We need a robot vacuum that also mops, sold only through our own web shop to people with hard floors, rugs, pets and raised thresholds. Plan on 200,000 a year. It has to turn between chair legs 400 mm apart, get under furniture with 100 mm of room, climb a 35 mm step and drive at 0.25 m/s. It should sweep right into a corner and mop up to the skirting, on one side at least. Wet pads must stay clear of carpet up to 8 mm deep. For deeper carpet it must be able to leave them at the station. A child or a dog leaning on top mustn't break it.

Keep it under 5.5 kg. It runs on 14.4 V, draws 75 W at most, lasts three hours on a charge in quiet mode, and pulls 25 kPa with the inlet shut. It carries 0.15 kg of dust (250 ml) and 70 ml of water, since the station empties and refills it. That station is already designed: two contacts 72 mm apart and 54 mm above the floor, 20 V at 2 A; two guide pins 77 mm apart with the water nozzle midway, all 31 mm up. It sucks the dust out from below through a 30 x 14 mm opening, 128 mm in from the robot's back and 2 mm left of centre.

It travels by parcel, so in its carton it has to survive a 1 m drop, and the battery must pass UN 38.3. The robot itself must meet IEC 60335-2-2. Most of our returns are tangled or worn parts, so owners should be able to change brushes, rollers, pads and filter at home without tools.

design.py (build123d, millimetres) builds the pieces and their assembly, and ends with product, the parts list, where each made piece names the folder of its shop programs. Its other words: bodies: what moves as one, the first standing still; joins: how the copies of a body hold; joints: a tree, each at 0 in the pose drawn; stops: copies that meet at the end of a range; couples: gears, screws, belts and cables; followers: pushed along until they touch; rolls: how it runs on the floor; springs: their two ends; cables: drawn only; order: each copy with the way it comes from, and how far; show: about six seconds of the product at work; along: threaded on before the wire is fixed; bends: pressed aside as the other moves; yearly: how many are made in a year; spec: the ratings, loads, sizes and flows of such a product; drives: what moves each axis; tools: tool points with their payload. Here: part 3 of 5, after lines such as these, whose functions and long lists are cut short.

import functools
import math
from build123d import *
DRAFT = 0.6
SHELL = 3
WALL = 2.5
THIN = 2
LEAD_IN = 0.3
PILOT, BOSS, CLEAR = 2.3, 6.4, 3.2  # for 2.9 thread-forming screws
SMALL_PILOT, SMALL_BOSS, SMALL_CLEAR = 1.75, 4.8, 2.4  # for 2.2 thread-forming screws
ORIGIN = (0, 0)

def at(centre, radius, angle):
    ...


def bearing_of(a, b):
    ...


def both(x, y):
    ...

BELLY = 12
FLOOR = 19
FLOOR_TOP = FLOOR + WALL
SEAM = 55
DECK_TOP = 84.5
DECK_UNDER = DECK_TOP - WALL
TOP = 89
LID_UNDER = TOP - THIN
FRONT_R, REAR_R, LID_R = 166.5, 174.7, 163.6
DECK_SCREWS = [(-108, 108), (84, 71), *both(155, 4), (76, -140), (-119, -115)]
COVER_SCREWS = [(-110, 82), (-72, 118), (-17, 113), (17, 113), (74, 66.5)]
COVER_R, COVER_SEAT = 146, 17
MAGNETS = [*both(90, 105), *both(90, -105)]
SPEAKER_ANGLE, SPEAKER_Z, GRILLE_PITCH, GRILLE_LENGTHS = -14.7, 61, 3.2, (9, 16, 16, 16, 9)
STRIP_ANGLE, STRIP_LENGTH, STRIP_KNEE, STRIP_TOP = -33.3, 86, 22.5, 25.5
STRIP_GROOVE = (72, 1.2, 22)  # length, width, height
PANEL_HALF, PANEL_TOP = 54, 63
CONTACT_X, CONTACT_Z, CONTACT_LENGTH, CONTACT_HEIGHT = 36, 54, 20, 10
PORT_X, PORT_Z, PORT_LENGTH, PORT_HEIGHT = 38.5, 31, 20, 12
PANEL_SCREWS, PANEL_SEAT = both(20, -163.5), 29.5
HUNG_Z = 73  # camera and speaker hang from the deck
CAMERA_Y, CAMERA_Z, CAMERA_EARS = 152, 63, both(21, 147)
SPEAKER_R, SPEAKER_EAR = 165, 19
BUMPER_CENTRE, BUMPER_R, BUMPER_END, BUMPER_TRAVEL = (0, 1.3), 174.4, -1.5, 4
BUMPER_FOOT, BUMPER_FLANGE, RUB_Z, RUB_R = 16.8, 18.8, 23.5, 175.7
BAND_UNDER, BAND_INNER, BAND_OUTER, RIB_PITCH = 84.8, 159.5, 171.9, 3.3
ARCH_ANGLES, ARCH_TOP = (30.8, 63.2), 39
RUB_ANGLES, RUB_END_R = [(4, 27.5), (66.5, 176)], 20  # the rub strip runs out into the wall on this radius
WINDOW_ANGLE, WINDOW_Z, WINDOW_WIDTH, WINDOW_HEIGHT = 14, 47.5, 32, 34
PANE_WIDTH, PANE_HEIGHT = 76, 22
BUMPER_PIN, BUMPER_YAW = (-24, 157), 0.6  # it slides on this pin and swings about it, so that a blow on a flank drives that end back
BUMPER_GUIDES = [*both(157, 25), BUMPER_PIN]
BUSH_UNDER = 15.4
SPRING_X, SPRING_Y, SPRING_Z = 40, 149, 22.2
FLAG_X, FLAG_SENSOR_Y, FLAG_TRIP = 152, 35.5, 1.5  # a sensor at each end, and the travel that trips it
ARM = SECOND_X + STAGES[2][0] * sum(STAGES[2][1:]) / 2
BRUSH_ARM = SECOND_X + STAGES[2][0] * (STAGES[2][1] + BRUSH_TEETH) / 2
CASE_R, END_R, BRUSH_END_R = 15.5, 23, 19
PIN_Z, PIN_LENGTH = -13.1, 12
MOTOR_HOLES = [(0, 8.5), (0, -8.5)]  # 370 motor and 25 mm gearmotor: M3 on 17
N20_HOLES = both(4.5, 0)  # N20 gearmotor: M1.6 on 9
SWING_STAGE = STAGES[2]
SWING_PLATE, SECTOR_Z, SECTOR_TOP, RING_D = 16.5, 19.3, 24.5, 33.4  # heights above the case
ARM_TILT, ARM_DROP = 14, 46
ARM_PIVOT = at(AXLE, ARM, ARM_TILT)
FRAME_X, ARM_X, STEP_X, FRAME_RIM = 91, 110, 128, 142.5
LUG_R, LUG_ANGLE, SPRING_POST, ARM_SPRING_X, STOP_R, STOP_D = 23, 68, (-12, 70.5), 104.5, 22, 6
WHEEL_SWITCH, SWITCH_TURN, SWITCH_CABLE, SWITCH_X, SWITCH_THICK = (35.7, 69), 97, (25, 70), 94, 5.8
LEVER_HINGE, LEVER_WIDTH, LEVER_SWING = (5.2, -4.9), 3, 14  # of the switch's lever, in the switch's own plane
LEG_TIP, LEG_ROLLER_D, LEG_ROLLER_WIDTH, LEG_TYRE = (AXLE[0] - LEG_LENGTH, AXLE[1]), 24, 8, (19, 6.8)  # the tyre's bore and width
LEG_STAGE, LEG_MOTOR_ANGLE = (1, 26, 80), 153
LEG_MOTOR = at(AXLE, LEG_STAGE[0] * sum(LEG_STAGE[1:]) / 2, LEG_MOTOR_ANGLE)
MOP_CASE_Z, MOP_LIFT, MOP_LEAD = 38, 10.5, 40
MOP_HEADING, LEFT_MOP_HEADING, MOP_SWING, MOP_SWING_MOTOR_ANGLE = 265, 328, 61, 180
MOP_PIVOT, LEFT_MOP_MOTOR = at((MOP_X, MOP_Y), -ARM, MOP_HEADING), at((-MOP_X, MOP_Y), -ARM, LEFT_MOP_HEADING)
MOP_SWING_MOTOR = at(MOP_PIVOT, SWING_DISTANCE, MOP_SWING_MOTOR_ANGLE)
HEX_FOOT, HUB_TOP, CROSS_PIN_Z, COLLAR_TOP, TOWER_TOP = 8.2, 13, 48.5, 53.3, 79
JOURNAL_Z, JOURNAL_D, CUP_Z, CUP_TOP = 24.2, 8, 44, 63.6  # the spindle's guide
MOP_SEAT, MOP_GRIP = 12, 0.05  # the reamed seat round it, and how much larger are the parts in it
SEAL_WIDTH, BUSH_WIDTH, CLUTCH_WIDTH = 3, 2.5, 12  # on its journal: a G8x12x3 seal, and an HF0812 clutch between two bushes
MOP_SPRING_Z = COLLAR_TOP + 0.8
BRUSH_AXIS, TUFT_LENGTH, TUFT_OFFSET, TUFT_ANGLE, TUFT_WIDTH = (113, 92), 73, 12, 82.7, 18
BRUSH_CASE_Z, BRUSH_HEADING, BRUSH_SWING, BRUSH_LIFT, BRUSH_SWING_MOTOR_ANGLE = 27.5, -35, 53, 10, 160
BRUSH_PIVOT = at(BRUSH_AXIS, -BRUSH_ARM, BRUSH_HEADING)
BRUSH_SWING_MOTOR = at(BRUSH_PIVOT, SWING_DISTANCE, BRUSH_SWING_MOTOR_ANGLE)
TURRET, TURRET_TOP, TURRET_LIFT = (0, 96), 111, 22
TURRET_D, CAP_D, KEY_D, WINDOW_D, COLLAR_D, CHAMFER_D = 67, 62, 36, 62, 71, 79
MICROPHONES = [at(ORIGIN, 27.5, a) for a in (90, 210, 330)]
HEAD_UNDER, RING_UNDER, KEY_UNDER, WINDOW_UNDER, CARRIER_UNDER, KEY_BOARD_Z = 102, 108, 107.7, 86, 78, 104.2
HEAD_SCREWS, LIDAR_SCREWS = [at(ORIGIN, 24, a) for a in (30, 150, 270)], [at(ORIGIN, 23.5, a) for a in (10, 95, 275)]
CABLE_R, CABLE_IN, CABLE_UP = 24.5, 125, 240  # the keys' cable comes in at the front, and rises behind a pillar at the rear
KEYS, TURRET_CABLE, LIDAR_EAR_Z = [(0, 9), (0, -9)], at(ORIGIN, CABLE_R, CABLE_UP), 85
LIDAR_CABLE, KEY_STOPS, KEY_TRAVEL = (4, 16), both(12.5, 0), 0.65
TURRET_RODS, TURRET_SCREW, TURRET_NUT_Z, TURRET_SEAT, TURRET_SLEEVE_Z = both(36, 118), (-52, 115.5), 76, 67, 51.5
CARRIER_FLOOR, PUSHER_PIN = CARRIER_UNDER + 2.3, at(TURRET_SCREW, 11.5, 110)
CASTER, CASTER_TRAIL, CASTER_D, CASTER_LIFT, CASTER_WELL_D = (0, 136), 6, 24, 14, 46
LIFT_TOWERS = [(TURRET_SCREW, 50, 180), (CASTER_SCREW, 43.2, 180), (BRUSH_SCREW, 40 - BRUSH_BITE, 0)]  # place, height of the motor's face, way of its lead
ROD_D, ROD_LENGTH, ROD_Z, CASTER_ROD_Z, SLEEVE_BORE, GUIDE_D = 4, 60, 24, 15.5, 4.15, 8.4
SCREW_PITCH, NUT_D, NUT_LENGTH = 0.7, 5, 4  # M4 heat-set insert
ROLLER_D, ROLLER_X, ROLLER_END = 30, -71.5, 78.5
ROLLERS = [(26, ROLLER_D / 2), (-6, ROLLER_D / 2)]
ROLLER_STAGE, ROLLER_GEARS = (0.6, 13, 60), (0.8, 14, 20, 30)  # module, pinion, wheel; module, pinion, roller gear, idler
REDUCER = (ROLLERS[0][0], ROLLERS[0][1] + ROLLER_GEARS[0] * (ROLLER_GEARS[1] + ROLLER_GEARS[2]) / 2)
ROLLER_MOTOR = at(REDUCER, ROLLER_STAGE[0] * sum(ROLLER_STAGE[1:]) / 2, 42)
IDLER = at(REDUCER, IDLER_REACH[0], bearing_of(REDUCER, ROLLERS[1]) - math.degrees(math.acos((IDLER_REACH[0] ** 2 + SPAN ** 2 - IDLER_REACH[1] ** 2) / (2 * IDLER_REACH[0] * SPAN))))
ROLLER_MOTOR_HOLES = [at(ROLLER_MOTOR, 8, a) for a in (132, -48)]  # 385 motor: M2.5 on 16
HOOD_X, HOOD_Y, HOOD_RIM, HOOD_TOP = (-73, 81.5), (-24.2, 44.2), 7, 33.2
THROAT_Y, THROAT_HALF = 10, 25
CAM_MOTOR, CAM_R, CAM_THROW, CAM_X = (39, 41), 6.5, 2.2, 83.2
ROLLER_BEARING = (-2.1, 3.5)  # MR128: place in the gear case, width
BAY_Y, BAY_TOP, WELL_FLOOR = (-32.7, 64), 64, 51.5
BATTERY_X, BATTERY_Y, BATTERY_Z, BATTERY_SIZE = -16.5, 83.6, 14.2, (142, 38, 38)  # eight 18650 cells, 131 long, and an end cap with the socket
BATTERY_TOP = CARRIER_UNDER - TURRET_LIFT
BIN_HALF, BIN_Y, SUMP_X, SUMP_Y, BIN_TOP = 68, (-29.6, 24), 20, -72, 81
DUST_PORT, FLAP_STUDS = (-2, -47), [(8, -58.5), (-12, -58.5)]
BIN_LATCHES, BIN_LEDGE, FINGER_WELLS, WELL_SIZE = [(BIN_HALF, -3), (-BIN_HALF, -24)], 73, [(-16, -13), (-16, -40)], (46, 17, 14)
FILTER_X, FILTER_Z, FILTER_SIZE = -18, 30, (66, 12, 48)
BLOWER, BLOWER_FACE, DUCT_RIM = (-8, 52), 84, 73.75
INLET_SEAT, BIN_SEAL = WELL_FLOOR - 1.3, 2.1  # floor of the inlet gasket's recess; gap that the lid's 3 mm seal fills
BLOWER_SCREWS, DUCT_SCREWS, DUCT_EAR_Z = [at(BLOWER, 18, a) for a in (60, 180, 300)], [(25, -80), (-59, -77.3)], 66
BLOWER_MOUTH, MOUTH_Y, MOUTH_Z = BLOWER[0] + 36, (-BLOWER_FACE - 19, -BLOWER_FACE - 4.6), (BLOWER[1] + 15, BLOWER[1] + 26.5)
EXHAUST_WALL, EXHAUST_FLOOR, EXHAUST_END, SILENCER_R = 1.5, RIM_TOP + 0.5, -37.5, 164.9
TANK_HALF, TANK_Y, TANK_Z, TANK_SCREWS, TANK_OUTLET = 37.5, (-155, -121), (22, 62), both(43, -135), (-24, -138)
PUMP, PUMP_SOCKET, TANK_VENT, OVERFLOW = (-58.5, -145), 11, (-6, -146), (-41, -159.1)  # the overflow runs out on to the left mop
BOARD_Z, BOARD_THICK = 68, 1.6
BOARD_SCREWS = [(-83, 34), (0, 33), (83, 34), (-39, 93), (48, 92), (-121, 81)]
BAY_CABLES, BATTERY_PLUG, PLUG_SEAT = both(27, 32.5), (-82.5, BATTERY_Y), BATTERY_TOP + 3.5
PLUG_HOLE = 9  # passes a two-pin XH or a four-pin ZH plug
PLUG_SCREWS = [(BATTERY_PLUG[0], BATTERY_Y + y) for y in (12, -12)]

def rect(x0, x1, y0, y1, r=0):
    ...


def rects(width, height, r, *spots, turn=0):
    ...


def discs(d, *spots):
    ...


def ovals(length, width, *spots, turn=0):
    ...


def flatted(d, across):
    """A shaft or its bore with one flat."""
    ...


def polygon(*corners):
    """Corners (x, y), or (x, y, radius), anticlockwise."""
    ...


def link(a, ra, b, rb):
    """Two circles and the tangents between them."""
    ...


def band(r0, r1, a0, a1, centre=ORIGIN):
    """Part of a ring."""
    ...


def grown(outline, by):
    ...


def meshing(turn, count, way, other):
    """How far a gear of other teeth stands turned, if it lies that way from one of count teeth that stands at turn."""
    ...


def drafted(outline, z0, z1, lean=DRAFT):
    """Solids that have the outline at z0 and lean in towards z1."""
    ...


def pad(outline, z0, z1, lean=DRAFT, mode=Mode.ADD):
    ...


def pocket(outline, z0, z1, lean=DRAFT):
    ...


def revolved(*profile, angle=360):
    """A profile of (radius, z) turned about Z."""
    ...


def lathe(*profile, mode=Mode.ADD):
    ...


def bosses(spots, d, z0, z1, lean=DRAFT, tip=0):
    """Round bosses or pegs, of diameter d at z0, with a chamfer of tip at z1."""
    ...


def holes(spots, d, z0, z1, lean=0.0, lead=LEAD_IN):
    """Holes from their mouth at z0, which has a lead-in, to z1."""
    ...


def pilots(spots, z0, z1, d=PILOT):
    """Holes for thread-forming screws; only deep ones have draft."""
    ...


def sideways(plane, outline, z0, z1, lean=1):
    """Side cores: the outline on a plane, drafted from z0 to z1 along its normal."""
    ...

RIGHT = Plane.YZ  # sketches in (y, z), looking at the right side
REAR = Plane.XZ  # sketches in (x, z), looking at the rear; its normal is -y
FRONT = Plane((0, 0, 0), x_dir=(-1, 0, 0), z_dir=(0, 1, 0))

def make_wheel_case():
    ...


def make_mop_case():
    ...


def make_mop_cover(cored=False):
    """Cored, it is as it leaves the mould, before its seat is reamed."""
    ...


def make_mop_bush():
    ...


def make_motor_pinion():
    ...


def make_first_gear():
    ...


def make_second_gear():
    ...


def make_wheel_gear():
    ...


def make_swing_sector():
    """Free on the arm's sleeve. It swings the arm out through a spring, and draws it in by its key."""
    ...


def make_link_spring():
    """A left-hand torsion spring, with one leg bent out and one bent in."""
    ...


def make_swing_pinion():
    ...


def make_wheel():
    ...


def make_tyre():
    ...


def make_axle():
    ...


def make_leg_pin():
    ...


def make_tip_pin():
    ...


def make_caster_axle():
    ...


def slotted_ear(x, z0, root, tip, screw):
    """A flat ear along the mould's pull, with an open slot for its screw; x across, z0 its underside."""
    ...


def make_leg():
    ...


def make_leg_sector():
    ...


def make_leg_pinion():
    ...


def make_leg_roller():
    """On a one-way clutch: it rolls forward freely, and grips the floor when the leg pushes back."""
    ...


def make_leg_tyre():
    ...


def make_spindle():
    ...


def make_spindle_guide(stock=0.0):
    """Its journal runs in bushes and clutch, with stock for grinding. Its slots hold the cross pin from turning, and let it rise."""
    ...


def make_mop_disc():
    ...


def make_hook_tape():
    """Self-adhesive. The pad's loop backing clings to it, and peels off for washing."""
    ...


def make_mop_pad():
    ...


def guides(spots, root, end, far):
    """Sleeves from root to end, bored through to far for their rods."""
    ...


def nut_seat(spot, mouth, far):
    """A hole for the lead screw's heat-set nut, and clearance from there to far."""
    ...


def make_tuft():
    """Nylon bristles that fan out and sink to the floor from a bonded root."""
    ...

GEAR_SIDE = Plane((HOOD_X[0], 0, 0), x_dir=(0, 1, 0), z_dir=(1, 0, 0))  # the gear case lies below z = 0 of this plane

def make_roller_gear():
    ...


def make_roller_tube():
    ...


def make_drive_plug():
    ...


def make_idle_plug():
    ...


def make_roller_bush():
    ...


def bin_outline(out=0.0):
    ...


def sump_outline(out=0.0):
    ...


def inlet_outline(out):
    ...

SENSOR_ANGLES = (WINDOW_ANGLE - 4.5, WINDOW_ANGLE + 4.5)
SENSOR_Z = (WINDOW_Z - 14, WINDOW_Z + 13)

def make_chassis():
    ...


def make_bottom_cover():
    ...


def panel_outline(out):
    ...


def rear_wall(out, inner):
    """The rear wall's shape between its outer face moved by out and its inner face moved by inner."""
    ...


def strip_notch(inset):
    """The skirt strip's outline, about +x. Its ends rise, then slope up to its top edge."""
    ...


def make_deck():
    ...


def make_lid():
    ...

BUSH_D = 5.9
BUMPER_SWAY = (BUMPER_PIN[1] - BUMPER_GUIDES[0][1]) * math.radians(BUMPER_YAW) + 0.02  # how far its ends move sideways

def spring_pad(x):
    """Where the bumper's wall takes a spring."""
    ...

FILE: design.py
@functools.cache
def bumper_blank():
    r = BUMPER_R
    wall = [(163, BUMPER_FOOT), (r - 2.2, BUMPER_FOOT), (r + 0.45, 21), (r + 0.55, RUB_Z), (r - 0.05, TOP - 0.4), (r - 0.4, TOP), (r - 2.4, TOP), (r - 2.45, BAND_UNDER), (r - 3.1, BAND_UNDER), (r - 3.7, BUMPER_FLANGE), (163, BUMPER_FLANGE)]
    rub = [(r, 21.6), (RUB_R - 0.2, 22.4), (RUB_R, RUB_Z), (RUB_R - 0.15, 25), (r, 27)]
    ends = polygon((-180, -60), (180, -60), (180, BUMPER_END + 6.4), (173.6, BUMPER_END, 2), (-173.6, BUMPER_END, 2), (-180, BUMPER_END + 6.4))
    arch = drafted(band(130, 210, *ARCH_ANGLES, BUMPER_CENTRE), BUMPER_FOOT - 0.8, ARCH_TOP, 30)[0]
    with BuildPart() as bumper:
        with Locations(BUMPER_CENTRE):
            add(revolved(*wall, angle=190).rotate(Axis.Z, -5))
            for a0, a1 in RUB_ANGLES:
                add(revolved(*rub, angle=a1 - a0).rotate(Axis.Z, a0))
                for a, back in ((a0, -21), (a1, 0)):
                    add(revolved(*((x - RUB_R + RUB_END_R, z) for x, z in rub), angle=21).rotate(Axis.Z, a + back).moved(Pos(*at(ORIGIN, RUB_R - RUB_END_R, a))))
        x, y = BUMPER_PIN  # an ear with the slot for its pin, and at each end one with a window, in which it floats
        pad(link((x, y + BUMPER_TRAVEL / 2), 8, at(BUMPER_CENTRE, 163.5, bearing_of(ORIGIN, BUMPER_PIN)), 7.5), BUMPER_FLANGE, BUMPER_FOOT, 0)
        pocket(link(BUMPER_PIN, 3.1, (x, y + BUMPER_TRAVEL), 3.1), BUMPER_FOOT, BUMPER_FLANGE, 0)
        for side, (x, y) in zip((1, -1), BUMPER_GUIDES):
            pad(rect(side * 147, side * 180, y - 8, 80, 3) & discs(2 * 168, BUMPER_CENTRE), BUMPER_FLANGE, BUMPER_FOOT, 0)
            pocket(rects(2 * (BUSH_D / 2 + BUMPER_SWAY), BUSH_D + BUMPER_TRAVEL + 0.06, 1, (x, y + BUMPER_TRAVEL / 2)), BUMPER_FOOT, BUMPER_FLANGE, 0)
        for side in (1, -1):  # seats of the springs and flags of the bump sensors
            x = side * SPRING_X
            pad(rect(x - 4, x + 4, SPRING_Y + 4, SPRING_Y + 14), BUMPER_FLANGE, BUMPER_FOOT, 0)
            pad(rect(x - 3, x + 3, spring_pad(x), spring_pad(x) + 3), BUMPER_FLANGE, SPRING_Z + 2.9)
            x, tip = side * FLAG_X, FLAG_SENSOR_Y + FLAG_TRIP
            pad(rect(x - 0.8, x + 0.8, tip, 90) & discs(2 * r - 4, BUMPER_CENTRE), BUMPER_FLANGE, 31)
            pocket(rect(x - 1.6, x + 1.6, tip - 1, tip + 6), BUMPER_FOOT, 25.5)
        pocket(rect(-170.4, 170.4, -30, 9), BUMPER_FLANGE + 0.5, BELLY, 0)
        add(arch.fillet(9, arch.edges().group_by(Axis.Z)[-1].filter_by(GeomType.LINE)), mode=Mode.SUBTRACT)
        pocket(ends, RUB_Z, TOP + 1, -DRAFT)
        pocket(ends, RUB_Z, BELLY, -DRAFT)
    return bumper.part


def bumper_pins():
    """The side cores for the wall sensor's window and the camera's pane."""
    x, y = at(BUMPER_CENTRE, BUMPER_R, WINDOW_ANGLE)
    opening = rects(WINDOW_WIDTH + 3.4, WINDOW_HEIGHT + 3, 6.5, (y + 0.6, WINDOW_Z))
    return sideways(RIGHT, opening, x + 5, x - 9, 15), sideways(FRONT, rects(PANE_WIDTH, PANE_HEIGHT, 6, (0, CAMERA_Z)), 178, 165)


def make_bumper():
    with BuildPart() as bumper:
        add(bumper_blank())
        add([pin for field in bumper_pins() for pin in field], mode=Mode.SUBTRACT)
    return bumper.part


def make_bumper_bush():
    with BuildPart() as bush:
        bosses([ORIGIN], 15, BUMPER_FOOT - 0.2, BUSH_UNDER)
        bosses([ORIGIN], BUSH_D, BUMPER_FOOT - 0.2, FLOOR, tip=0.2)
        holes([ORIGIN], CLEAR, BUSH_UNDER, FLOOR, lead=0)
    return bush.part


def make_ribbed_band():  # welded into the bumper, whose core could not leave under it
    base, crest, count = BAND_UNDER + 1.1, LID_UNDER - 0.3, 2 * math.ceil(BAND_OUTER / RIB_PITCH) + 1
    edges = [(k - count / 2) * RIB_PITCH for k in range(count + 1)]
    ends = polygon((-172, BUMPER_END - BUMPER_CENTRE[1] + 0.6), (-150, 20), (150, 20), (172, BUMPER_END - BUMPER_CENTRE[1] + 0.6), (180, 180), (-180, 180))
    with BuildPart() as ribbed:
        with BuildSketch(REAR):
            with BuildLine():
                for x0, x1 in zip(edges, edges[1:]):
                    ThreePointArc((x0, base), ((x0 + x1) / 2, crest), (x1, base))
                Polyline((edges[-1], base), (edges[-1], BAND_UNDER), (edges[0], BAND_UNDER), (edges[0], base))
            make_face()
        extrude(amount=180, both=True)
        pad(band(BAND_INNER, BAND_OUTER - 0.5, -3, 183), BAND_UNDER, TOP, 0, Mode.INTERSECT)
        pad(band(BAND_OUTER - 1.1, BAND_OUTER, -3, 183), BAND_UNDER, LID_UNDER + 0.3, 0)
        pad(ends, BAND_UNDER, TOP, 0, Mode.INTERSECT)
    return ribbed.part


def make_camera_pane():
    with BuildPart() as pane:
        pad(rects(PANE_WIDTH - 0.3, PANE_HEIGHT - 0.3, 5.85, (0, CAMERA_Z)), 178, 165, 1)
        add(revolved((BUMPER_R - 2, 40), (BUMPER_R + 0.3, 40), (BUMPER_R, 80), (BUMPER_R - 2.3, 80), angle=180).moved(FRONT.location.inverse() * Pos(*BUMPER_CENTRE)), mode=Mode.INTERSECT)
    return pane.part


@functools.cache
def strip_blank():
    with BuildPart() as strip:
        profile = (REAR_R - WALL, FLOOR), (REAR_R + 0.05, FLOOR), (REAR_R - 0.05, STRIP_TOP), (REAR_R - WALL + 0.1, STRIP_TOP)
        add(revolved(*profile, angle=40).rotate(Axis.Z, -20))
        add(strip_notch(0.1), mode=Mode.INTERSECT)
    return strip.part


def strip_pins():
    length, width, z = STRIP_GROOVE
    floor = revolved((0, 0), (REAR_R - 0.9, 0), (REAR_R - 0.9, TOP), (0, TOP))
    return [pin - floor for pin in sideways(RIGHT, ovals(length, width, (0, z)), REAR_R + 2, REAR_R - 6, 1)]


def make_skirt_strip():
    """Closes the wall's foot where the right mop swings out."""
    with BuildPart() as strip:
        add(strip_blank())
        add(strip_pins(), mode=Mode.SUBTRACT)
    return strip.part


CONTACT_FACE = math.sqrt((REAR_R - 1.3) ** 2 - CONTACT_X ** 2)
CONTACT_TURN = math.degrees(math.asin(CONTACT_X / REAR_R))


def contact_place(side):
    """On the dock window: a contact's back, which is tangent to the wall."""
    return Location((side * CONTACT_X, CONTACT_Z, CONTACT_FACE), (0, side * CONTACT_TURN, 0))


STANDING = REAR.location.inverse()  # into the rear pieces' own frame: x is the robot's x, y its z, and z points rearward
DOCK_WINDOW = (2 * CONTACT_X + CONTACT_LENGTH + 7, CONTACT_HEIGHT + 5)


def make_rear_panel():
    ports = both(PORT_X, PORT_Z)
    with BuildPart() as panel:
        pad(panel_outline(0), 155, 180, 0)
        add(rear_wall(0, 0).moved(STANDING), mode=Mode.INTERSECT)
        add([solid - rear_wall(9, 1).moved(STANDING) for solid in drafted(ovals(PORT_LENGTH + 3.4, PORT_HEIGHT + 3.4, *ports), 172, 163.2, 1)])
        pocket(ovals(PORT_LENGTH, PORT_HEIGHT, *ports), 174, 164.8, 1)  # sockets for the dock's guide pins
        pocket(ovals(*DOCK_WINDOW, (0, CONTACT_Z)) + ovals(PORT_LENGTH, PORT_HEIGHT, (0, PORT_Z)), 175, 160, 0)
        for x, y in PANEL_SCREWS:
            slotted_ear(x, PANEL_SEAT, REAR_R - 2.7, -y - 3.5, -y)
    return panel.part


def make_dock_window():
    with BuildPart() as window:
        pad(ovals(DOCK_WINDOW[0] - 0.2, DOCK_WINDOW[1] - 0.2, (0, CONTACT_Z)), 155, 180, 0)
        add(rear_wall(-0.2, 0).moved(STANDING), mode=Mode.INTERSECT)
        for side in (1, -1):
            seat = drafted(ovals(CONTACT_LENGTH + 0.3, CONTACT_HEIGHT + 0.3, (side * CONTACT_X, CONTACT_Z)), 160, 180, 0)[0]
            add(seat & drafted(rects(40, 40, 0), 0, 10, 0)[0].moved(contact_place(side)), mode=Mode.SUBTRACT)
            holes([(side * CONTACT_X, CONTACT_Z)], 4, 175, 160, lead=0)  # for the lead
    return window.part


def make_contact():
    with BuildPart() as contact:
        pad(ovals(CONTACT_LENGTH, CONTACT_HEIGHT), 0, 0.8, 0)
    return contact.part


# ---------------------------------------------------------------- Turret
def make_turret_cap():
    with BuildPart() as cap:
        pad(discs(CAP_D) - discs(KEY_D + 0.3) - discs(1.2, *MICROPHONES), 0, 0.5, 0)
    return cap.part


def make_key():
    r, flange, boss = KEY_D / 2, 108.95, HEAD_SCREWS[2]
    with BuildPart() as key:
        lathe((0, 109.3), (r - 1.9, 109.3), (r - 1.85, KEY_UNDER), (r + 1.5, KEY_UNDER), (r + 1.45, flange), (r - 0.05, flange), (r - 0.1, TURRET_TOP), (0, TURRET_TOP))
        pad(rect(-4.5, 4.5, boss[1] - 1, -r - 0.2, 0.5) - discs(SMALL_BOSS + 0.4, boss), KEY_UNDER, flange)  # a fork round the ring's rear boss keeps the key from turning
        bosses(KEYS, 2.5, 109.3, KEY_BOARD_Z + 3.2)  # plungers of the two switches
        bosses(KEY_STOPS, 2.5, 109.3, KEY_BOARD_Z + 1 + KEY_TRAVEL)  # stops
    return key.part


def make_key_foam():
    with BuildPart() as foam:
        pad(discs(KEY_D + 3) - discs(KEY_D - 5), 0, 3, 0)
    return foam.part


def make_light_ring():
    r, seat = TURRET_D / 2, TURRET_TOP - 0.5
    with BuildPart() as ring:
        lathe((KEY_D / 2 + 0.2, 109), (r - 2.2, 109), (r - 2.1, RING_UNDER), (r, RING_UNDER), (r - 0.05, 110.2), (r - 0.7, TURRET_TOP), (CAP_D / 2 + 0.12, TURRET_TOP), (CAP_D / 2 + 0.1, seat), (KEY_D / 2 + 0.15, seat))
        bosses(HEAD_SCREWS, SMALL_BOSS, 109, KEY_BOARD_Z + 1)
        pilots(HEAD_SCREWS, KEY_BOARD_Z + 1, seat, SMALL_PILOT)
        holes(MICROPHONES, 1.4, 109, seat, lead=0)
    return ring.part


def make_turret_head():
    r, spigot = TURRET_D / 2, WINDOW_D / 2 - 1.6
    with BuildPart() as head:
        lathe((0, HEAD_UNDER), (spigot - 1.3, HEAD_UNDER), (spigot - 1.25, 100.6), (spigot - 0.1, 100.6), (spigot, HEAD_UNDER), (r - 0.3, HEAD_UNDER), (r - 0.1, RING_UNDER), (r - 2, RING_UNDER), (r - 2.2, 103.5), (0, 103.5))
        bosses(HEAD_SCREWS, SMALL_BOSS, 103.5, KEY_BOARD_Z)
        holes(HEAD_SCREWS, SMALL_CLEAR, HEAD_UNDER, KEY_BOARD_Z, lead=0)
        pocket(rects(11, 5.6, 0.5, TURRET_CABLE, turn=CABLE_UP - 90), HEAD_UNDER, 103.5)  # for the key board's plug
    return head.part


def make_turret_window():
    r = WINDOW_D / 2
    with BuildPart() as window:
        lathe((r - 1.4, WINDOW_UNDER), (r, WINDOW_UNDER), (r - 0.16, HEAD_UNDER), (r - 1.56, HEAD_UNDER))
    return window.part


def make_turret_carrier():
    r, floor, about = WINDOW_D / 2, CARRIER_FLOOR, lambda spots: [(x + TURRET[0], y + TURRET[1]) for x, y in spots]
    with BuildPart() as carrier:
        pad(link(TURRET, 18, TURRET_RODS[0], 5.8) + link(TURRET, 18, TURRET_RODS[1], 5.8) + link(at(TURRET, 22, 150), 8, TURRET_SCREW, 7.4), CARRIER_UNDER, floor)
        with Locations(TURRET):
            lathe((0, CARRIER_UNDER), (r + 0.05, CARRIER_UNDER), (r - 0.05, WINDOW_UNDER), (r - 1.45, WINDOW_UNDER), (r - 1.55, 87.5), (r - 2.8, 87.5), (r - 2.9, floor), (0, floor))
        bosses(TURRET_RODS, GUIDE_D, floor, DECK_UNDER)
        bosses(TURRET_RODS, 10.8, CARRIER_UNDER, TURRET_SEAT)  # the springs bear on these shoulders
        for (x, y), inner in zip(TURRET_RODS, both(19, 108.5)):
            pad(link((x, y), 1.1, inner, 1.1), CARRIER_UNDER, TURRET_SEAT + 2)  # gussets
        guides(TURRET_RODS, CARRIER_UNDER, TURRET_SLEEVE_Z, DECK_UNDER)  # long enough not to cock under a hand on the cap
        holes([TURRET_SCREW], 9, floor, CARRIER_UNDER)
        bosses(about(LIDAR_SCREWS), SMALL_BOSS, floor, LIDAR_EAR_Z)
        pilots(about(LIDAR_SCREWS), LIDAR_EAR_Z, CARRIER_UNDER + 1, SMALL_PILOT)
        pocket(rects(11, 6, 1.5, at(TURRET, CABLE_R, CABLE_IN), turn=CABLE_IN - 90), floor, CARRIER_UNDER)  # passes the key board's eight-pin SH plug
        pad(band(21.6, 23.2, CABLE_UP - 3, CABLE_UP + 7, TURRET) + band(22, 26.6, CABLE_UP + 3.4, CABLE_UP + 7, TURRET), floor, HEAD_UNDER - 1.3)  # holds the cable off the lidar's head
        holes(about([LIDAR_CABLE]), PLUG_HOLE, floor, CARRIER_UNDER)
    return carrier.part


def make_turret_pusher():
    """Draws the turret down against its springs. Under a hand the turret sinks away from it, and the gearmotor feels nothing."""
    top = DECK_UNDER - 0.2
    with BuildPart() as pusher:
        pad(link(TURRET_SCREW, 6.3, PUSHER_PIN, 4.2), CARRIER_FLOOR, top)
        bosses([TURRET_SCREW], GUIDE_D, CARRIER_FLOOR, TURRET_NUT_Z, tip=LEAD_IN)
        nut_seat(TURRET_SCREW, TURRET_NUT_Z, top)
        holes([PUSHER_PIN], 4.5, top, CARRIER_FLOOR)
    return pusher.part


KEY_BOARD_D = 60


def make_key_board():
    with BuildPart() as board:
        pad(discs(KEY_BOARD_D) - discs(SMALL_CLEAR, *HEAD_SCREWS), 0, 1, 0)
    return board.part


# ---------------------------------------------------------------- Bin, air and water
FILTER_Y = SUMP_Y + 3.85  # the top of its rear face; its frame tapers as its seat does


@functools.cache
def bin_blank():
    width, depth, _ = FILTER_SIZE
    with BuildPart() as bin_:
        pad(bin_outline(0.2), BIN_TOP, WELL_FLOOR + 0.1)
        pad(sump_outline(0), WELL_FLOOR + 0.1, FLOOR_TOP + 1.6)
        pad(sump_outline((FLOOR_TOP + 1.5 - WELL_FLOOR) * math.tan(math.radians(DRAFT))), FLOOR_TOP + 1.6, FLOOR_TOP, 45)  # leads it past the duct's gasket
        pad(rects(3, 1.56, 0.5, (-55, BAY_Y[0] - 1), (8, BAY_Y[0] - 1)), WELL_FLOOR + 0.1, FLOOR_TOP + 3)  # ribs that hold it against that gasket
        pad(rects(2.2, 9, 0, *BIN_LATCHES), BIN_TOP, BIN_LEDGE)  # the lid's hooks catch under these
        pocket(bin_outline(0.2 - THIN), BIN_TOP, WELL_FLOOR + THIN)
        pocket(sump_outline(-THIN), WELL_FLOOR + THIN, FLOOR_TOP + THIN)
        pad(rects(2 * THROAT_HALF + 8, 20, 8, (0, THROAT_Y)), WELL_FLOOR + THIN, 65)  # keeps the dust from falling back
        pocket(rects(2 * THROAT_HALF + 4.8, 16.8, 6.4, (0, THROAT_Y)), WELL_FLOOR + 0.1, 65)
        pocket(rects(30, 14, 4, DUST_PORT), FLOOR_TOP + THIN, FLOOR_TOP)
        bosses(FLAP_STUDS, 3.1, FLOOR_TOP, FLOOR + 0.2, 0, LEAD_IN)
        left, right, face, foot = FILTER_X - width / 2 + 0.3, FILTER_X + width / 2 - 0.3, FILTER_Y + depth - 0.5, FLOOR_TOP + 1.8  # guides and seats of the filter
        pad(rect(left - THIN, left, SUMP_Y + 1.2, face + THIN) + rect(left - THIN, left + 3.5, face, face + THIN), foot, 66)
        pad(rect(right - 3.5, SUMP_X - 1.3, face, face + THIN) + rect(right, SUMP_X - 1.3, face - 8, face - 6), foot, 66)
        pad(rects(1.6, depth, 0, *((FILTER_X + x, SUMP_Y + 1.6 + depth / 2) for x in (22, -22))), foot, FILTER_Z)
    return bin_.part


def bin_pins():
    return sideways(REAR, rects(17.5, 38, 2, *((FILTER_X + k * 20, FILTER_Z + FILTER_SIZE[2] / 2) for k in (-1, 0, 1))), -SUMP_Y + 2, -SUMP_Y - 2.9)


def make_bin():
    with BuildPart() as bin_:
        add(bin_blank())
        add(bin_pins(), mode=Mode.SUBTRACT)
    return bin_.part


def make_bin_lid():
    """Latched on the bin, which is lifted by the bridge between its two finger wells."""
    top, spigot, (length, width, depth) = BIN_TOP + THIN, 0.2 - THIN - BIN_SEAL, WELL_SIZE
    hook = [(1.33, BIN_TOP), (2.5, BIN_TOP), (2.35, BIN_LEDGE - 2.4), (1.3, BIN_LEDGE - 2.4), (0.41, BIN_LEDGE - 0.5), (0.4, BIN_LEDGE - 0.1), (1.22, BIN_LEDGE - 0.1)]
    with BuildPart() as lid:
        pad(bin_outline(0.2) + rects(5.2, 13, 1, *BIN_LATCHES), BIN_TOP, top)
        pad(bin_outline(spigot), BIN_TOP, BIN_TOP - 2.8)  # carries the seal, and keeps the filter down
        pocket(bin_outline(spigot - 1.5), BIN_TOP - 2.8, BIN_TOP)
        pad(rects(length + 3.2, width + 3.2, 6.6, *FINGER_WELLS), BIN_TOP, top - depth - 1.6)
        pocket(rects(length, width, 5, *FINGER_WELLS), top, top - depth)
        pad(rects(length, 1.8, 0.6, (FINGER_WELLS[0][0], sum(y for _, y in FINGER_WELLS) / 2)), top, TOP - SHELL)  # the top lid holds the bin down by this rib
        for x, y in BIN_LATCHES:
            way = math.copysign(1, x)
            pocket(rect(x + way * 0.2, x + way * 1.33, y - 4.2, y + 4.2), BIN_TOP, top, 0)
            add(Solid.extrude(Face(Wire.make_polygon([(x + way * out, y - 5, z) for out, z in hook])), (0, 10, 0)) & drafted(rects(20, 8, 0, (x, y)), BIN_TOP, BAY_TOP, 1)[0])
    return lid.part


def make_bin_seal():
    spigot = 0.2 - THIN - BIN_SEAL
    with BuildPart() as seal:
        pad(bin_outline(spigot + 3) - bin_outline(spigot), 0, 2.5, 0)
    return seal.part


def make_inlet_gasket():
    with BuildPart() as gasket:
        pad(inlet_outline(3.8) - inlet_outline(0.3), 0, 2, 0)
    return gasket.part


def make_filter_gasket():
    width, _, height = FILTER_SIZE
    with BuildPart() as gasket:
        pad(rect(0.5 - width / 2, width / 2 - 0.5, 0.5 - height, -0.5, 1) - rect(3.5 - width / 2, width / 2 - 3.5, 3.5 - height, -3.5, 1), 0, 3, 0)
    return gasket.part


def make_dust_flap():
    """Suction holds it shut; the dock's blower draws it open."""
    with BuildPart() as flap:
        pad(rects(38, 26.6, 3, (DUST_PORT[0], DUST_PORT[1] - 3.1)) - discs(3, *FLAP_STUDS), 0, 1.5, 0)
    return flap.part


DUCT_FOOT = FILTER_Z - 1.3
DUCT_FACE = Pos(0, DUCT_FOOT, DUCT_RIM) * Rot(DRAFT, 0, 0) * Pos(0, -DUCT_FOOT, 0)  # it leans as the bin's wall does, so that the gasket is squeezed evenly


def duct_outline(inset):
    return rects(69 - 2 * inset, 49 - 2 * inset, 6 - inset, (FILTER_X, DUCT_FOOT + 49 / 2))


def make_fan_duct():
    """Leads the air from the filter to the blower, which it carries. x is the robot's x, y its z, and z points rearward."""
    with BuildPart() as duct:
        pad(duct_outline(0), DUCT_RIM, BLOWER_FACE)
        for x, y in DUCT_SCREWS:
            slotted_ear(x, DUCT_EAR_Z, DUCT_RIM, -y + 3.3, -y)
            pad(rect(x - math.copysign(4, x), x - math.copysign(11, x), DUCT_EAR_Z, DUCT_EAR_Z + WALL), DUCT_RIM, -y + 3, 0.5)
        pocket(duct_outline(3), DUCT_RIM, BLOWER_FACE - THIN)
        add(drafted(rects(200, 200, 0), 0, -3, 0)[0].moved(DUCT_FACE), mode=Mode.SUBTRACT)
        holes([BLOWER], 25, BLOWER_FACE - THIN, BLOWER_FACE)
        holes(BLOWER_SCREWS, 2.7, BLOWER_FACE - THIN, BLOWER_FACE, lead=0)
    return duct.part


def make_duct_gasket():
    with BuildPart() as gasket:
        pad(duct_outline(0) - duct_outline(3.2), 0, -3, 0)
    return gasket.part


def plenum_outline(inset):
    """Behind both vent fields, outside the sweep of the right mop's case."""
    ends = polygon((PANEL_HALF + 1.5 + inset, -190), (190, -190), at(at(ORIGIN, 190, EXHAUST_END), inset, EXHAUST_END - 90), at(at(ORIGIN, 140, EXHAUST_END), inset, EXHAUST_END - 90), (PANEL_HALF + 1.5 + inset, -110))
    return ends - discs(2 * (ARM + END_R + 0.8 + inset), MOP_PIVOT)


def make_exhaust_duct():
    """A trough from the blower's mouth past the mop's tower, and a plenum behind the vents. The deck is its roof and its outer wall."""
    face, (rear, front), floor = BLOWER_MOUTH + 1.4, MOUTH_Y, MOUTH_Z[0] - 0.2
    wall_r = lambda z: REAR_R - SHELL - (z - FLOOR) * math.tan(math.radians(DRAFT))
    trough = polygon((face, front + 2), (face, -120), (57, -140.5), (76, -133), (50.6, -116), (50.6, front + 2, 9))
    with BuildPart() as duct:
        pad(plenum_outline(0), DECK_UNDER, EXHAUST_FLOOR)
        pad(trough, DECK_UNDER, floor - EXHAUST_WALL)
        pocket(plenum_outline(EXHAUST_WALL), DECK_UNDER, EXHAUST_FLOOR + EXHAUST_WALL)
        pocket(grown(trough, -EXHAUST_WALL) + rect(face - 1, face + 3, rear, front), DECK_UNDER, floor)
        holes([DECK_SCREWS[4]], 11.2, EXHAUST_FLOOR, EXHAUST_FLOOR + EXHAUST_WALL, lead=0.5)
        lathe((0, EXHAUST_FLOOR), (wall_r(EXHAUST_FLOOR), EXHAUST_FLOOR), (wall_r(DECK_UNDER), DECK_UNDER), (0, DECK_UNDER), mode=Mode.INTERSECT)
    return duct.part


def make_mouth_gasket():
    (rear, front), (low, high) = MOUTH_Y, MOUTH_Z
    with BuildPart() as gasket:
        pad(rect(rear - 3, front + 3, low - 3, DECK_UNDER, 1) - rect(rear, front, low, high, 1), 0, 2, 0)
    return gasket.part


def make_silencer():
    """Open-cell foam that stands behind the rear vent, where the air from the trough strikes."""
    with BuildPart() as foam:
        pad(rect(-16.5, 19.5, 0, 43, 1), 0, 5, 0)
    return foam.part


def tank_outline(inset):
    return rect(-TANK_HALF + inset, TANK_HALF - inset, TANK_Y[0] + inset, TANK_Y[1] - inset, 6 - inset)


def tank_blank():
    with BuildPart() as tank:
        pad(tank_outline(0), TANK_Z[1], TANK_Z[0])
        pocket(tank_outline(1.8), TANK_Z[1], TANK_Z[0] + 1.8)
    return tank.part


def tank_pins():
    return sideways(REAR, discs(6.94, (0, PORT_Z)), -TANK_Y[0] + 1.5, -TANK_Y[0] - 2.6, 0)


def make_tank():
    with BuildPart() as tank:
        add(tank_blank())
        add(tank_pins(), mode=Mode.SUBTRACT)
    return tank.part


def make_tank_lid():
    under, top = TANK_Z[1], TANK_Z[1] + THIN
    with BuildPart() as lid:
        pad(tank_outline(0) + ovals(2 * TANK_SCREWS[0][0] + 9, 11, (0, TANK_SCREWS[0][1])), under, top)
        pad(tank_outline(1.9), under, under - 2)
        pocket(tank_outline(3.2), under - 2, under)
        holes(TANK_SCREWS, CLEAR, top, under, lead=0)
        bosses([TANK_OUTLET], 6.4, under, TANK_Z[0] + 3.5)  # dip tube
        bosses([TANK_OUTLET, TANK_VENT], 3.4, top, top + 5, 2, LEAD_IN)
        holes([TANK_OUTLET], 3.8, TANK_Z[0] + 3.5, under, DRAFT, 0)
        holes([TANK_OUTLET, TANK_VENT], 1.5, under, top + 5, DRAFT, 0)  # the vent is the overflow too
    return lid.part


SLEEVE_TUBE = (23.2, 20.5)


def make_pump_sleeve():
    """Squeezed between pump and socket; it damps the pump's beat."""
    with BuildPart() as sleeve:
        pad(discs(SLEEVE_TUBE[0]) - discs(SLEEVE_TUBE[1]), 0, PUMP_SOCKET, 0)
    return sleeve.part


BOARD_NOTCH_R = TURRET_D / 2 + 1.5


def board_outline():
    edge = polygon((-88, 29, 3), (88, 29, 3), (88, 63, 3), (58, 63, 3), (58, 97, 3), (-126, 97, 3), (-126, 76, 3), (-88, 76, 3))
    return edge - discs(2 * BOARD_NOTCH_R, TURRET) - rects(8, 12, 3, *((x, y - 2) for x, y in BAY_CABLES))


def make_main_board():
    with BuildPart() as board:
        pad(board_outline() - discs(SMALL_CLEAR, *BOARD_SCREWS), 0, BOARD_THICK, 0)
    return board.part


def coil(outer, wire, length):
    with BuildPart() as spring:
        pad(discs(outer) - discs(outer - 2 * wire), 0, length, 0)
    return spring.part


ARM_LUG, HOOK = at(ARM_PIVOT, LUG_R, LUG_ANGLE), 2.53  # from a peg's middle to the wire of the hook round it
ARM_SPRING = (8, 0.9, math.dist(ARM_LUG, SPRING_POST) + 2 * HOOK)  # outside, wire, fitted length
MOP_SPRING = (9, 0.7, TOWER_TOP - THIN - MOP_SPRING_Z)
TURRET_SPRING = (10.4, 0.7, TURRET_SEAT - FLOOR_TOP)
BUMPER_SPRING = (5.6, 0.4, spring_pad(SPRING_X) - SPRING_Y)


def make_arm_spring():
    with BuildPart() as spring:
        add(coil(*ARM_SPRING))
        add(sideways(REAR, discs(4.16, (0, HOOK), (0, ARM_SPRING[2] - HOOK)), -5, 5, 0), mode=Mode.SUBTRACT)  # the eyes of its hooks
    return spring.part


def make_mop_spring():
    return coil(*MOP_SPRING)


def make_turret_spring():
    return coil(*TURRET_SPRING)


def make_bumper_spring():
    return coil(*BUMPER_SPRING)


# ---------------------------------------------------------------- Bought parts
TAPPED = 4.4  # depth of the threads in the motors' faces


def make_screw(d, length, head_d, head_h, tapping=False):
    tip = [(0.1 * d, -length), (d / 2, 0.8 * d - length)] if tapping else [(0.38 * d, -length), (d / 2, 0.12 * d - length)]
    with BuildPart() as screw:
        lathe((0, -length), *tip, (d / 2, 0), (head_d / 2, 0), (head_d / 2, 0.5 * head_h), (0.32 * head_d, head_h), (0, head_h))
        pocket(rects(0.5 * head_d, 0.12 * head_d, 0) + rects(0.12 * head_d, 0.5 * head_d, 0), head_h, 0.4 * head_h, 0)
    return screw.part


def make_dowel(d, length):
    end = d / 10
    with BuildPart() as dowel:
        lathe((0, 0), (d / 2 - end, 0), (d / 2, end), (d / 2, length - end), (d / 2 - end, length), (0, length))
    return dowel.part


def make_ring(bore, outside, width):
    with BuildPart() as ring:
        lathe((bore / 2, 0), (outside / 2, 0), (outside / 2, width), (bore / 2, width))
    return ring.part


def make_clip():
    with BuildPart() as clip:
        pad(discs(9) - discs(4) - polygon((0, -1.6), (6, -2.4), (6, 2.4), (0, 1.6)), 0, 0.7, 0)
    return clip.part


def make_insert():
    with BuildPart() as insert:
        pad(discs(NUT_D) - discs(4), 0, -NUT_LENGTH, 0)
    return insert.part


def motor_can(d, length, pilot, shaft, screws, thread):
    """A motor that stands on its face at z = 0, with its shaft towards -z."""
    lathe((0, -1.6), (pilot / 2, -1.6), (pilot / 2, 0), (d / 2 - 0.6, 0), (d / 2, 0.6), (d / 2, length), (4, length), (4, length + 1.5), (0, length + 1.5))
    holes([ORIGIN], shaft + 0.05, -1.6, length - 2, lead=0)
    holes(screws, thread, 0, TAPPED, lead=0)


def make_motor():
    with BuildPart() as motor:
        motor_can(24.4, 31, 6.4, 2, MOTOR_HOLES, 3)
        pad(rects(4, 7, 0.5, (-8, 0)), 31, 33, 0)  # its plug
    return motor.part


def make_encoder_motor():
    with BuildPart() as motor:
        motor_can(24.4, 31, 6.4, 2, MOTOR_HOLES, 3)
        bosses([ORIGIN], 20, 31, 37, 0, 0.8)  # Hall encoder
    return motor.part


def make_roller_motor():
    with BuildPart() as motor:
        motor_can(27.7, 38, 10, 2.3, [at(ORIGIN, 8, bearing_of(ROLLER_MOTOR, spot)) for spot in ROLLER_MOTOR_HOLES], 2.5)
    return motor.part


def make_leg_motor():
    with BuildPart() as motor:
        motor_can(25, 41, 7, 4, MOTOR_HOLES, 3)
        pocket(discs(26) - discs(24.4), 23, 41, 0)
        pocket(discs(26), 41, 43, 0)  # its driver's cap is flat
    return motor.part


def make_shaft(d, out, inside, across=None):
    with BuildPart() as shaft:
        bosses([ORIGIN], d, inside, -out, 0, 0.2)
        if across:
            pocket(discs(d + 1) - flatted(d + 1, across + 0.5), -2.2, -out, 0)
    return shaft.part


def make_n20():
    """Its face at z = 0, its shaft towards -z."""
    with BuildPart() as motor:
        pad(rects(12, 10, 0.5), 0, 9, 0)
        pad(discs(12) & rects(12, 10, 0), 9, 24, 0)
        bosses([ORIGIN], 4.1, 0, -0.7, 0)
        holes([ORIGIN], 3.05, -0.7, 7, lead=0)
        holes(N20_HOLES, 1.6, 0, 3.2, lead=0)
    return motor.part


def make_lead_screw():
    with BuildPart() as screw:
        lathe((0, 6.9), (1.5, 6.9), (1.5, -0.8), (2, -0.8), (2, -29.5), (1.5, -30), (0, -30))
    return screw.part


def make_lidar():
    with BuildPart() as lidar:
        bosses([ORIGIN], 40, CARRIER_UNDER + 2.5, 90, 0, 1)
        pad(Sketch() + [link(ORIGIN, 5, spot, 2.8) for spot in LIDAR_SCREWS], LIDAR_EAR_Z, LIDAR_EAR_Z + 1.5, 0)
        holes(LIDAR_SCREWS, SMALL_CLEAR, LIDAR_EAR_Z, LIDAR_EAR_Z + 1.5, lead=0)
        holes([ORIGIN], 8.05, 90, 84, lead=0)
    return lidar.part


def make_lidar_head():
    with BuildPart() as head:
        lathe((0, 84.05), (4, 84.05), (4, 90.3), (17, 90.3), (17, 98.8), (16, 99.8), (0, 99.8))
        add(sideways(FRONT, discs(6.5, *both(4.5, 95)), 18, 14, 0), mode=Mode.SUBTRACT)  # sender and receiver
    return head.part


def make_blower():
    with BuildPart() as blower:
        pad(discs(58) + rect(0, BLOWER_MOUTH - BLOWER[0], 13, 29), 0, 21, 0)
        bosses([ORIGIN], 38, 21, 33, 0, 2)
        pocket(discs(53) + rect(0, 37, 15, 26.5), 4.6, 19, 0)
        holes([ORIGIN], 24, 0, 4.6, lead=1)
        holes([ORIGIN], 5.05, 19, 30, lead=0)
        holes([(x - BLOWER[0], y - BLOWER[1]) for x, y in BLOWER_SCREWS], 2.5, 0, 3.8, lead=0)
    return blower.part


def make_impeller():
    with BuildPart() as impeller:
        lathe((0, 9), (3, 10), (7, 16.5), (21, 17), (21, 18.5), (2.5, 18.5), (2.5, 29.95), (0, 29.95))
        with PolarLocations(0, 9):
            pad(link((9, 0), 0.5, at(ORIGIN, 20, 35), 0.5), 17.5, 6, 0)
    return impeller.part

def make_filter():
    width, depth, height = FILTER_SIZE
    folds = [((k / 20 - 0.5) * (width - 5), 1.6 + (depth - 3.2) * (k % 2)) for k in range(21)]
    with BuildPart() as cassette:
        pad(rect(-width / 2, width / 2, 0, depth), height, 0)
        add(sideways(REAR, rect(3 - width / 2, width / 2 - 3, 3, height - 3), 1, -depth - 1, 0), mode=Mode.SUBTRACT)
        pad(polygon(*((x, y - 0.8) for x, y in folds), *((x, y + 0.8) for x, y in reversed(folds))), 2, height - 2, 0)
    return cassette.part


def make_battery():
    with BuildPart() as pack:
        pad(rects(*BATTERY_SIZE[:2], 1), 0, BATTERY_SIZE[2], 0)
        chamfer(pack.faces().filter_by(Axis.Z).edges(), 0.8)
        pocket(rects(5.4, 14.6, 1, (BATTERY_PLUG[0] - BATTERY_X, BATTERY_PLUG[1] - BATTERY_Y)), BATTERY_SIZE[2], BATTERY_SIZE[2] - 6, 5)  # its socket, in the end cap beside the cells
    return pack.part


def make_battery_plug():
    """Through the roof of the bay, whose underside is z = 0. The pack plugs on to it as it goes in."""
    seat, ears = PLUG_SEAT - BATTERY_TOP + WALL, [(0, y - BATTERY_Y) for _, y in PLUG_SCREWS]
    with BuildPart() as plug:
        pad(rects(6, 16, 0.5), -1.1, seat + 3, 0)
        pad(ovals(29, 6, turn=90) - discs(SMALL_CLEAR, *ears), seat, seat + 1.5, 0)
        pad(rects(5.3, 14.5, 1), -1.1, -7, 5)
    return plug.part


def make_battery_pad():
    with BuildPart() as foam:
        pad(rects(70, 24, 3), 0, 2, 0)
    return foam.part


def make_pump():
    with BuildPart() as pump:
        lathe((0, 0), (10, 0), (10.5, 0.5), (10.5, 38), (0, 38))
        bosses([at(ORIGIN, 6, a) for a in (20, 140, 260)], 3.4, 38, 43, 2, LEAD_IN)
    return pump.part


def make_refill_valve():
    with BuildPart() as valve:
        lathe((1.5, -4), (3.2, -4), (3.5, -3), (3.5, 0), (5.5, 0), (5.5, 18), (3, 18), (1.5, 15.5))
    return valve.part


def make_camera():
    with BuildPart() as camera:
        pad(rect(-30, 30, CAMERA_Y - 2, CAMERA_Y + 10, 2), CAMERA_Z - 7.5, CAMERA_Z + 8, 0)
        pad(rects(7, 14, 3, *((x, y + 3.5) for x, y in CAMERA_EARS)), HUNG_Z - THIN, HUNG_Z, 0)
        holes(CAMERA_EARS, SMALL_CLEAR, HUNG_Z - THIN, HUNG_Z, lead=0)
        add(sideways(FRONT, discs(9, (0, CAMERA_Z)) + discs(6, *both(22, CAMERA_Z)) + discs(4, (11, CAMERA_Z)), CAMERA_Y + 10, CAMERA_Y + 12.5, 5))  # lens, line lasers, lamp
    return camera.part


def make_speaker():
    with BuildPart() as speaker:
        pad(rect(-4.5, 4.5, -15, 15, 1.5), SPEAKER_Z - 12, HUNG_Z, 0)
        pad(ovals(2 * SPEAKER_EAR + 6, 6, (-1, 0), turn=90), HUNG_Z - THIN, HUNG_Z, 0)
        holes([(-1, SPEAKER_EAR), (-1, -SPEAKER_EAR)], SMALL_CLEAR, HUNG_Z - THIN, HUNG_Z, lead=0)
        add(sideways(RIGHT, ovals(25, 18, (0, SPEAKER_Z - 0.5)), 4.5, 3, 40), mode=Mode.SUBTRACT)
    return speaker.part


def make_wall_sensor():
    """Its neck lies in the notches of chassis and deck; the recess looks out through the bumper's window."""
    half, (low, high) = (SENSOR_ANGLES[1] - SENSOR_ANGLES[0]) / 2, SENSOR_Z
    with BuildPart() as sensor:
        pad(band(157.5, 162.9, -half - 0.7, half + 0.7), low - 1, high + 1, 0)
        pad(band(162.5, 166.7, -half + 0.12, half - 0.12), low, high - 0.05, 0)
        pad(band(166.5, 167.7, -half - 0.7, half + 0.7), low - 1.5, high + 2, 0)
        add(sideways(RIGHT, rects(22.4, 22.4, 4.4, (0, WINDOW_Z)) + ovals(24, 2.6, (0, low + 0.4)), 166.8, 168.5, 10))  # bezel, and the lens of the line laser under it
        add(sideways(RIGHT, rects(19.4, 19.4, 3.4, (0, WINDOW_Z)), 168.5, 163.5, 8), mode=Mode.SUBTRACT)
    return sensor.part


def make_drop_sensor():
    with BuildPart() as sensor:
        pad(rects(14, 7, 0.3), 0, 10, 0)
        bosses(both(3, 0), 4, 0, -1.5, 10)
    return sensor.part


def make_bump_sensor():
    with BuildPart() as sensor:
        pad(rects(13, 5, 0.3), 0, 10, 0)
        pocket(rects(5, 6, 0), 10, 3, 0)
        holes(both(4.5, 0), 2, 0, 2.6, lead=0)
    return sensor.part


def make_wheel_switch():
    with BuildPart() as switch:
        pad(rect(-6.4, 6.4, -5, 1.5, 0.3) - discs(1.1, LEVER_HINGE), 0, SWITCH_THICK, 0)
        holes(both(3.25, 0), 2, 0, SWITCH_THICK, lead=0)
    return switch.part


def make_switch_lever():
    """It stands free while the wheel rides on the floor. The arm's spring lug presses it just before the drop ends at its stop."""
    x, y = LEVER_HINGE
    with BuildPart() as lever:
        pad(discs(1, LEVER_HINGE) + polygon((x, y - 0.15), (-5, -7.7), (-5, -8), (x, y - 0.45)), (SWITCH_THICK - LEVER_WIDTH) / 2, (SWITCH_THICK + LEVER_WIDTH) / 2, 0)
    return lever.part


def make_dock_receiver():
    with BuildPart() as receiver:
        pad(rects(20, 9, 1), 0, -6, 0)
        holes(both(5, 0), 5, 0, -1.5, 20, 0)
    return receiver.part


# ---------------------------------------------------------------- Places
SIDES = (1, -1)  # right, left


def stand(spot, z, turn=0):
    return Location((*spot, z), (0, 0, turn))


def hang(spot, z, turn=0):
    return stand(spot, z, turn) * Rot(180, 0, 0)


def beside(side, spot, x, turn=0, way=1):
    """On the side's face at x, at spot (y, z); z points outward, or inward if way is -1."""
    return Plane((side * x, *spot), x_dir=(0, *at(ORIGIN, 1, turn)), z_dir=(side * way, 0, 0)).location


def from_below(spots, z):
    return [hang(spot, z) for spot in spots]


def from_above(spots, z):
    return [stand(spot, z) for spot in spots]


HERE = Location()
ARMS = [beside(side, ARM_PIVOT, ARM_X, 180 + ARM_TILT) for side in SIDES]
MOP_CASES = [stand(MOP_PIVOT, MOP_CASE_Z, MOP_HEADING), stand(LEFT_MOP_MOTOR, MOP_CASE_Z, LEFT_MOP_HEADING)]
BRUSH_CASE = stand(BRUSH_PIVOT, BRUSH_CASE_Z, BRUSH_HEADING)
TRAINS = [*ARMS, *MOP_CASES, BRUSH_CASE]
WHEELS = [arm * Pos(ARM, 0, 0) for arm in ARMS]
MOPS = [case * Pos(ARM, 0, -MOP_CASE_Z) for case in MOP_CASES]
BRUSH = BRUSH_CASE * Pos(BRUSH_ARM, 0, -BRUSH_CASE_Z)
BRUSH_TURN = Rot(0, 0, TUFT_ANGLE - BRUSH_HEADING)
LEG_DRIVES = [beside(side, LEG_MOTOR, STEP_X, LEG_MOTOR_ANGLE + 180, -1) for side in SIDES]
SWINGS = [(MOP_PIVOT, MOP_SWING_MOTOR, MOP_CASE_Z, MOP_SWING_MOTOR_ANGLE, MOP_SWING), (BRUSH_PIVOT, BRUSH_SWING_MOTOR, BRUSH_CASE_Z, BRUSH_SWING_MOTOR_ANGLE, BRUSH_SWING)]
SWING_MOTORS = [hang(motor, z + SWING_PLATE, way + 90) for _, motor, z, way, _ in SWINGS]
SECTORS = [stand(pivot, z, way - swing / 2) for pivot, _, z, way, swing in SWINGS]
SWING_PINIONS = [stand(motor, z, meshing(way - swing / 2 + 180 / SWING_STAGE[2], SWING_STAGE[2], way, SWING_STAGE[1])) for _, motor, z, way, swing in SWINGS]
LIFT_MOTORS = [hang(spot, face) for spot, face, _ in LIFT_TOWERS]
CAM_DRIVE = beside(1, CAM_MOTOR, HOOD_X[1] - THIN + 0.3, 0, -1)
REDUCER_TURN = meshing(0, ROLLER_GEARS[2], 90, ROLLER_GEARS[1])
IDLER_TURN = meshing(REDUCER_TURN, ROLLER_GEARS[1], bearing_of(REDUCER, IDLER), ROLLER_GEARS[3])
ROLLER_TURNS = (0, meshing(IDLER_TURN, ROLLER_GEARS[3], bearing_of(IDLER, ROLLERS[1]), ROLLER_GEARS[2]))
GEARS = GEAR_SIDE.location
ROLLER_PLACES = [beside(1, spot, ROLLER_X, turn) for spot, turn in zip(ROLLERS, ROLLER_TURNS)]
AT_TURRET, AT_CASTER, AT_REAR, AT_RIGHT = stand(TURRET, 0), stand(CASTER, 0), REAR.location, RIGHT.location
CASTER_AXLE = (CASTER[1] - CASTER_TRAIL, CASTER_D / 2)
WHEEL_SWITCHES = [beside(1, WHEEL_SWITCH, x, SWITCH_TURN) for x in (SWITCH_X, -SWITCH_X - SWITCH_THICK)]
SPRING_WAY = bearing_of(SPRING_POST, ARM_LUG)
ARM_SPRING_ENDS = at(SPRING_POST, -HOOK, SPRING_WAY), at(ARM_LUG, HOOK, SPRING_WAY)

if __name__ == "__main__":
    big_screw, short_screw, long_screw = make_screw(2.9, 9.5, 5.5, 2.4, True), make_screw(2.2, 6.5, 4.2, 1.8, True), make_screw(2.2, 9.5, 4.2, 1.8, True)
    mount_screw, through_screw, switch_screw = make_screw(2.2, 13, 4.2, 1.8, True), make_screw(2.2, 16, 4.2, 1.8, True), make_screw(1.8, 9.5, 3.2, 1.2)
    m3_screw, m25_screw, m16_screw, head_screw = make_screw(3, 6, 5.6, 2.4), make_screw(2.5, 5, 5, 2.1), make_screw(1.6, 4, 3.2, 1.3), make_screw(2.2, 8, 4.2, 1.8, True)
    gear_pin, motor_shaft, motor_pinion, first_gear, second_gear = make_dowel(2, PIN_LENGTH), make_shaft(2, 7.8, 28.9), make_motor_pinion(), make_first_gear(), make_second_gear()
    n20, n20_shaft, lead_screw, nut, swing_sector, swing_pinion = make_n20(), make_shaft(3, 8, 6.9, 2.5), make_lead_screw(), make_insert(), make_swing_sector(), make_swing_pinion()
    wheel_case, encoder_motor, wheel_gear, wheel, tyre, axle = make_wheel_case(), make_encoder_motor(), make_wheel_gear(), make_wheel(), make_tyre(), make_axle()
    outer_ring, inner_ring, arm_spring, wheel_switch, switch_lever = make_ring(8.3, 13, 5), make_ring(6, 8.2, 5), make_arm_spring(), make_wheel_switch(), make_switch_lever()
    leg, leg_sector, leg_pinion, leg_roller, leg_pin, tip_pin = make_leg(), make_leg_sector(), make_leg_pinion(), make_leg_roller(), make_leg_pin(), make_tip_pin()
    leg_motor, leg_shaft, leg_tyre, caster_axle = make_leg_motor(), make_shaft(4, 11.5, 38.9, 3.5), make_leg_tyre(), make_caster_axle()
    leg_clutch, link_spring, roller_outer_ring, roller_inner_ring = make_ring(4.02, 8, LEG_ROLLER_WIDTH), make_link_spring(), make_ring(9.9, 12, ROLLER_BEARING[1]), make_ring(8, 9.8, ROLLER_BEARING[1])
    mop_case, mop_cover, clutch, spindle, cross_pin, thrust_washer = make_mop_case(), make_mop_cover(), make_ring(JOURNAL_D + 0.02, MOP_SEAT + MOP_GRIP, CLUTCH_WIDTH), make_spindle(), make_dowel(2.5, 18), make_ring(4.3, 9, 0.8)
    turret_spring, mop_bush, mop_seal, hook_tape = make_turret_spring(), make_mop_bush(), make_ring(JOURNAL_D + 0.02, MOP_SEAT + MOP_GRIP, SEAL_WIDTH), make_hook_tape()
    mop_spring, mop_disc, mop_pad, mop_magnet, tuft = make_mop_spring(), make_mop_disc(), make_mop_pad(), make_dowel(5, 2), make_tuft()
    roller_gear, roller_tube, drive_plug, idle_plug, roller_bush = make_roller_gear(), make_roller_tube(), make_drive_plug(), make_idle_plug(), make_roller_bush()
    rod, magnet, bumper_bush, spindle_guide, push_on_ring = make_dowel(ROD_D, ROD_LENGTH), make_dowel(6, 2), make_bumper_bush(), make_spindle_guide(), make_ring(28.1, 35, 0.4)
    contact, drop_sensor, bump_sensor, bumper_spring = make_contact(), make_drop_sensor(), make_bump_sensor(), make_bumper_spring()
    assembly = Compound(children=[
        HERE * make_chassis(),  # Chassis-1
        HERE * make_deck(),  # Deck-1
        *[place * big_screw for place in from_below(DECK_SCREWS, SEAM - WALL)],  # Deck screw
        HERE * make_lid(),  # Lid-1
        *[place * magnet for place in from_above(MAGNETS, DECK_TOP - 2) + from_above(MAGNETS, DECK_TOP)],  # Lid magnet
        HERE * make_bottom_cover(),  # Bottom cover-1
        *[place * big_screw for place in from_below(COVER_SCREWS, COVER_SEAT)],  # Cover screw
        Rot(0, 0, STRIP_ANGLE) * make_skirt_strip(),  # Skirt strip-1
        AT_REAR * make_rear_panel(),  # Rear panel-1
        *[place * big_screw for place in from_above(PANEL_SCREWS, PANEL_SEAT + WALL)],  # Panel screw
        AT_REAR * make_dock_window(),  # Dock window-1
        *[AT_REAR * contact_place(side) * contact for side in SIDES],  # Charging contact
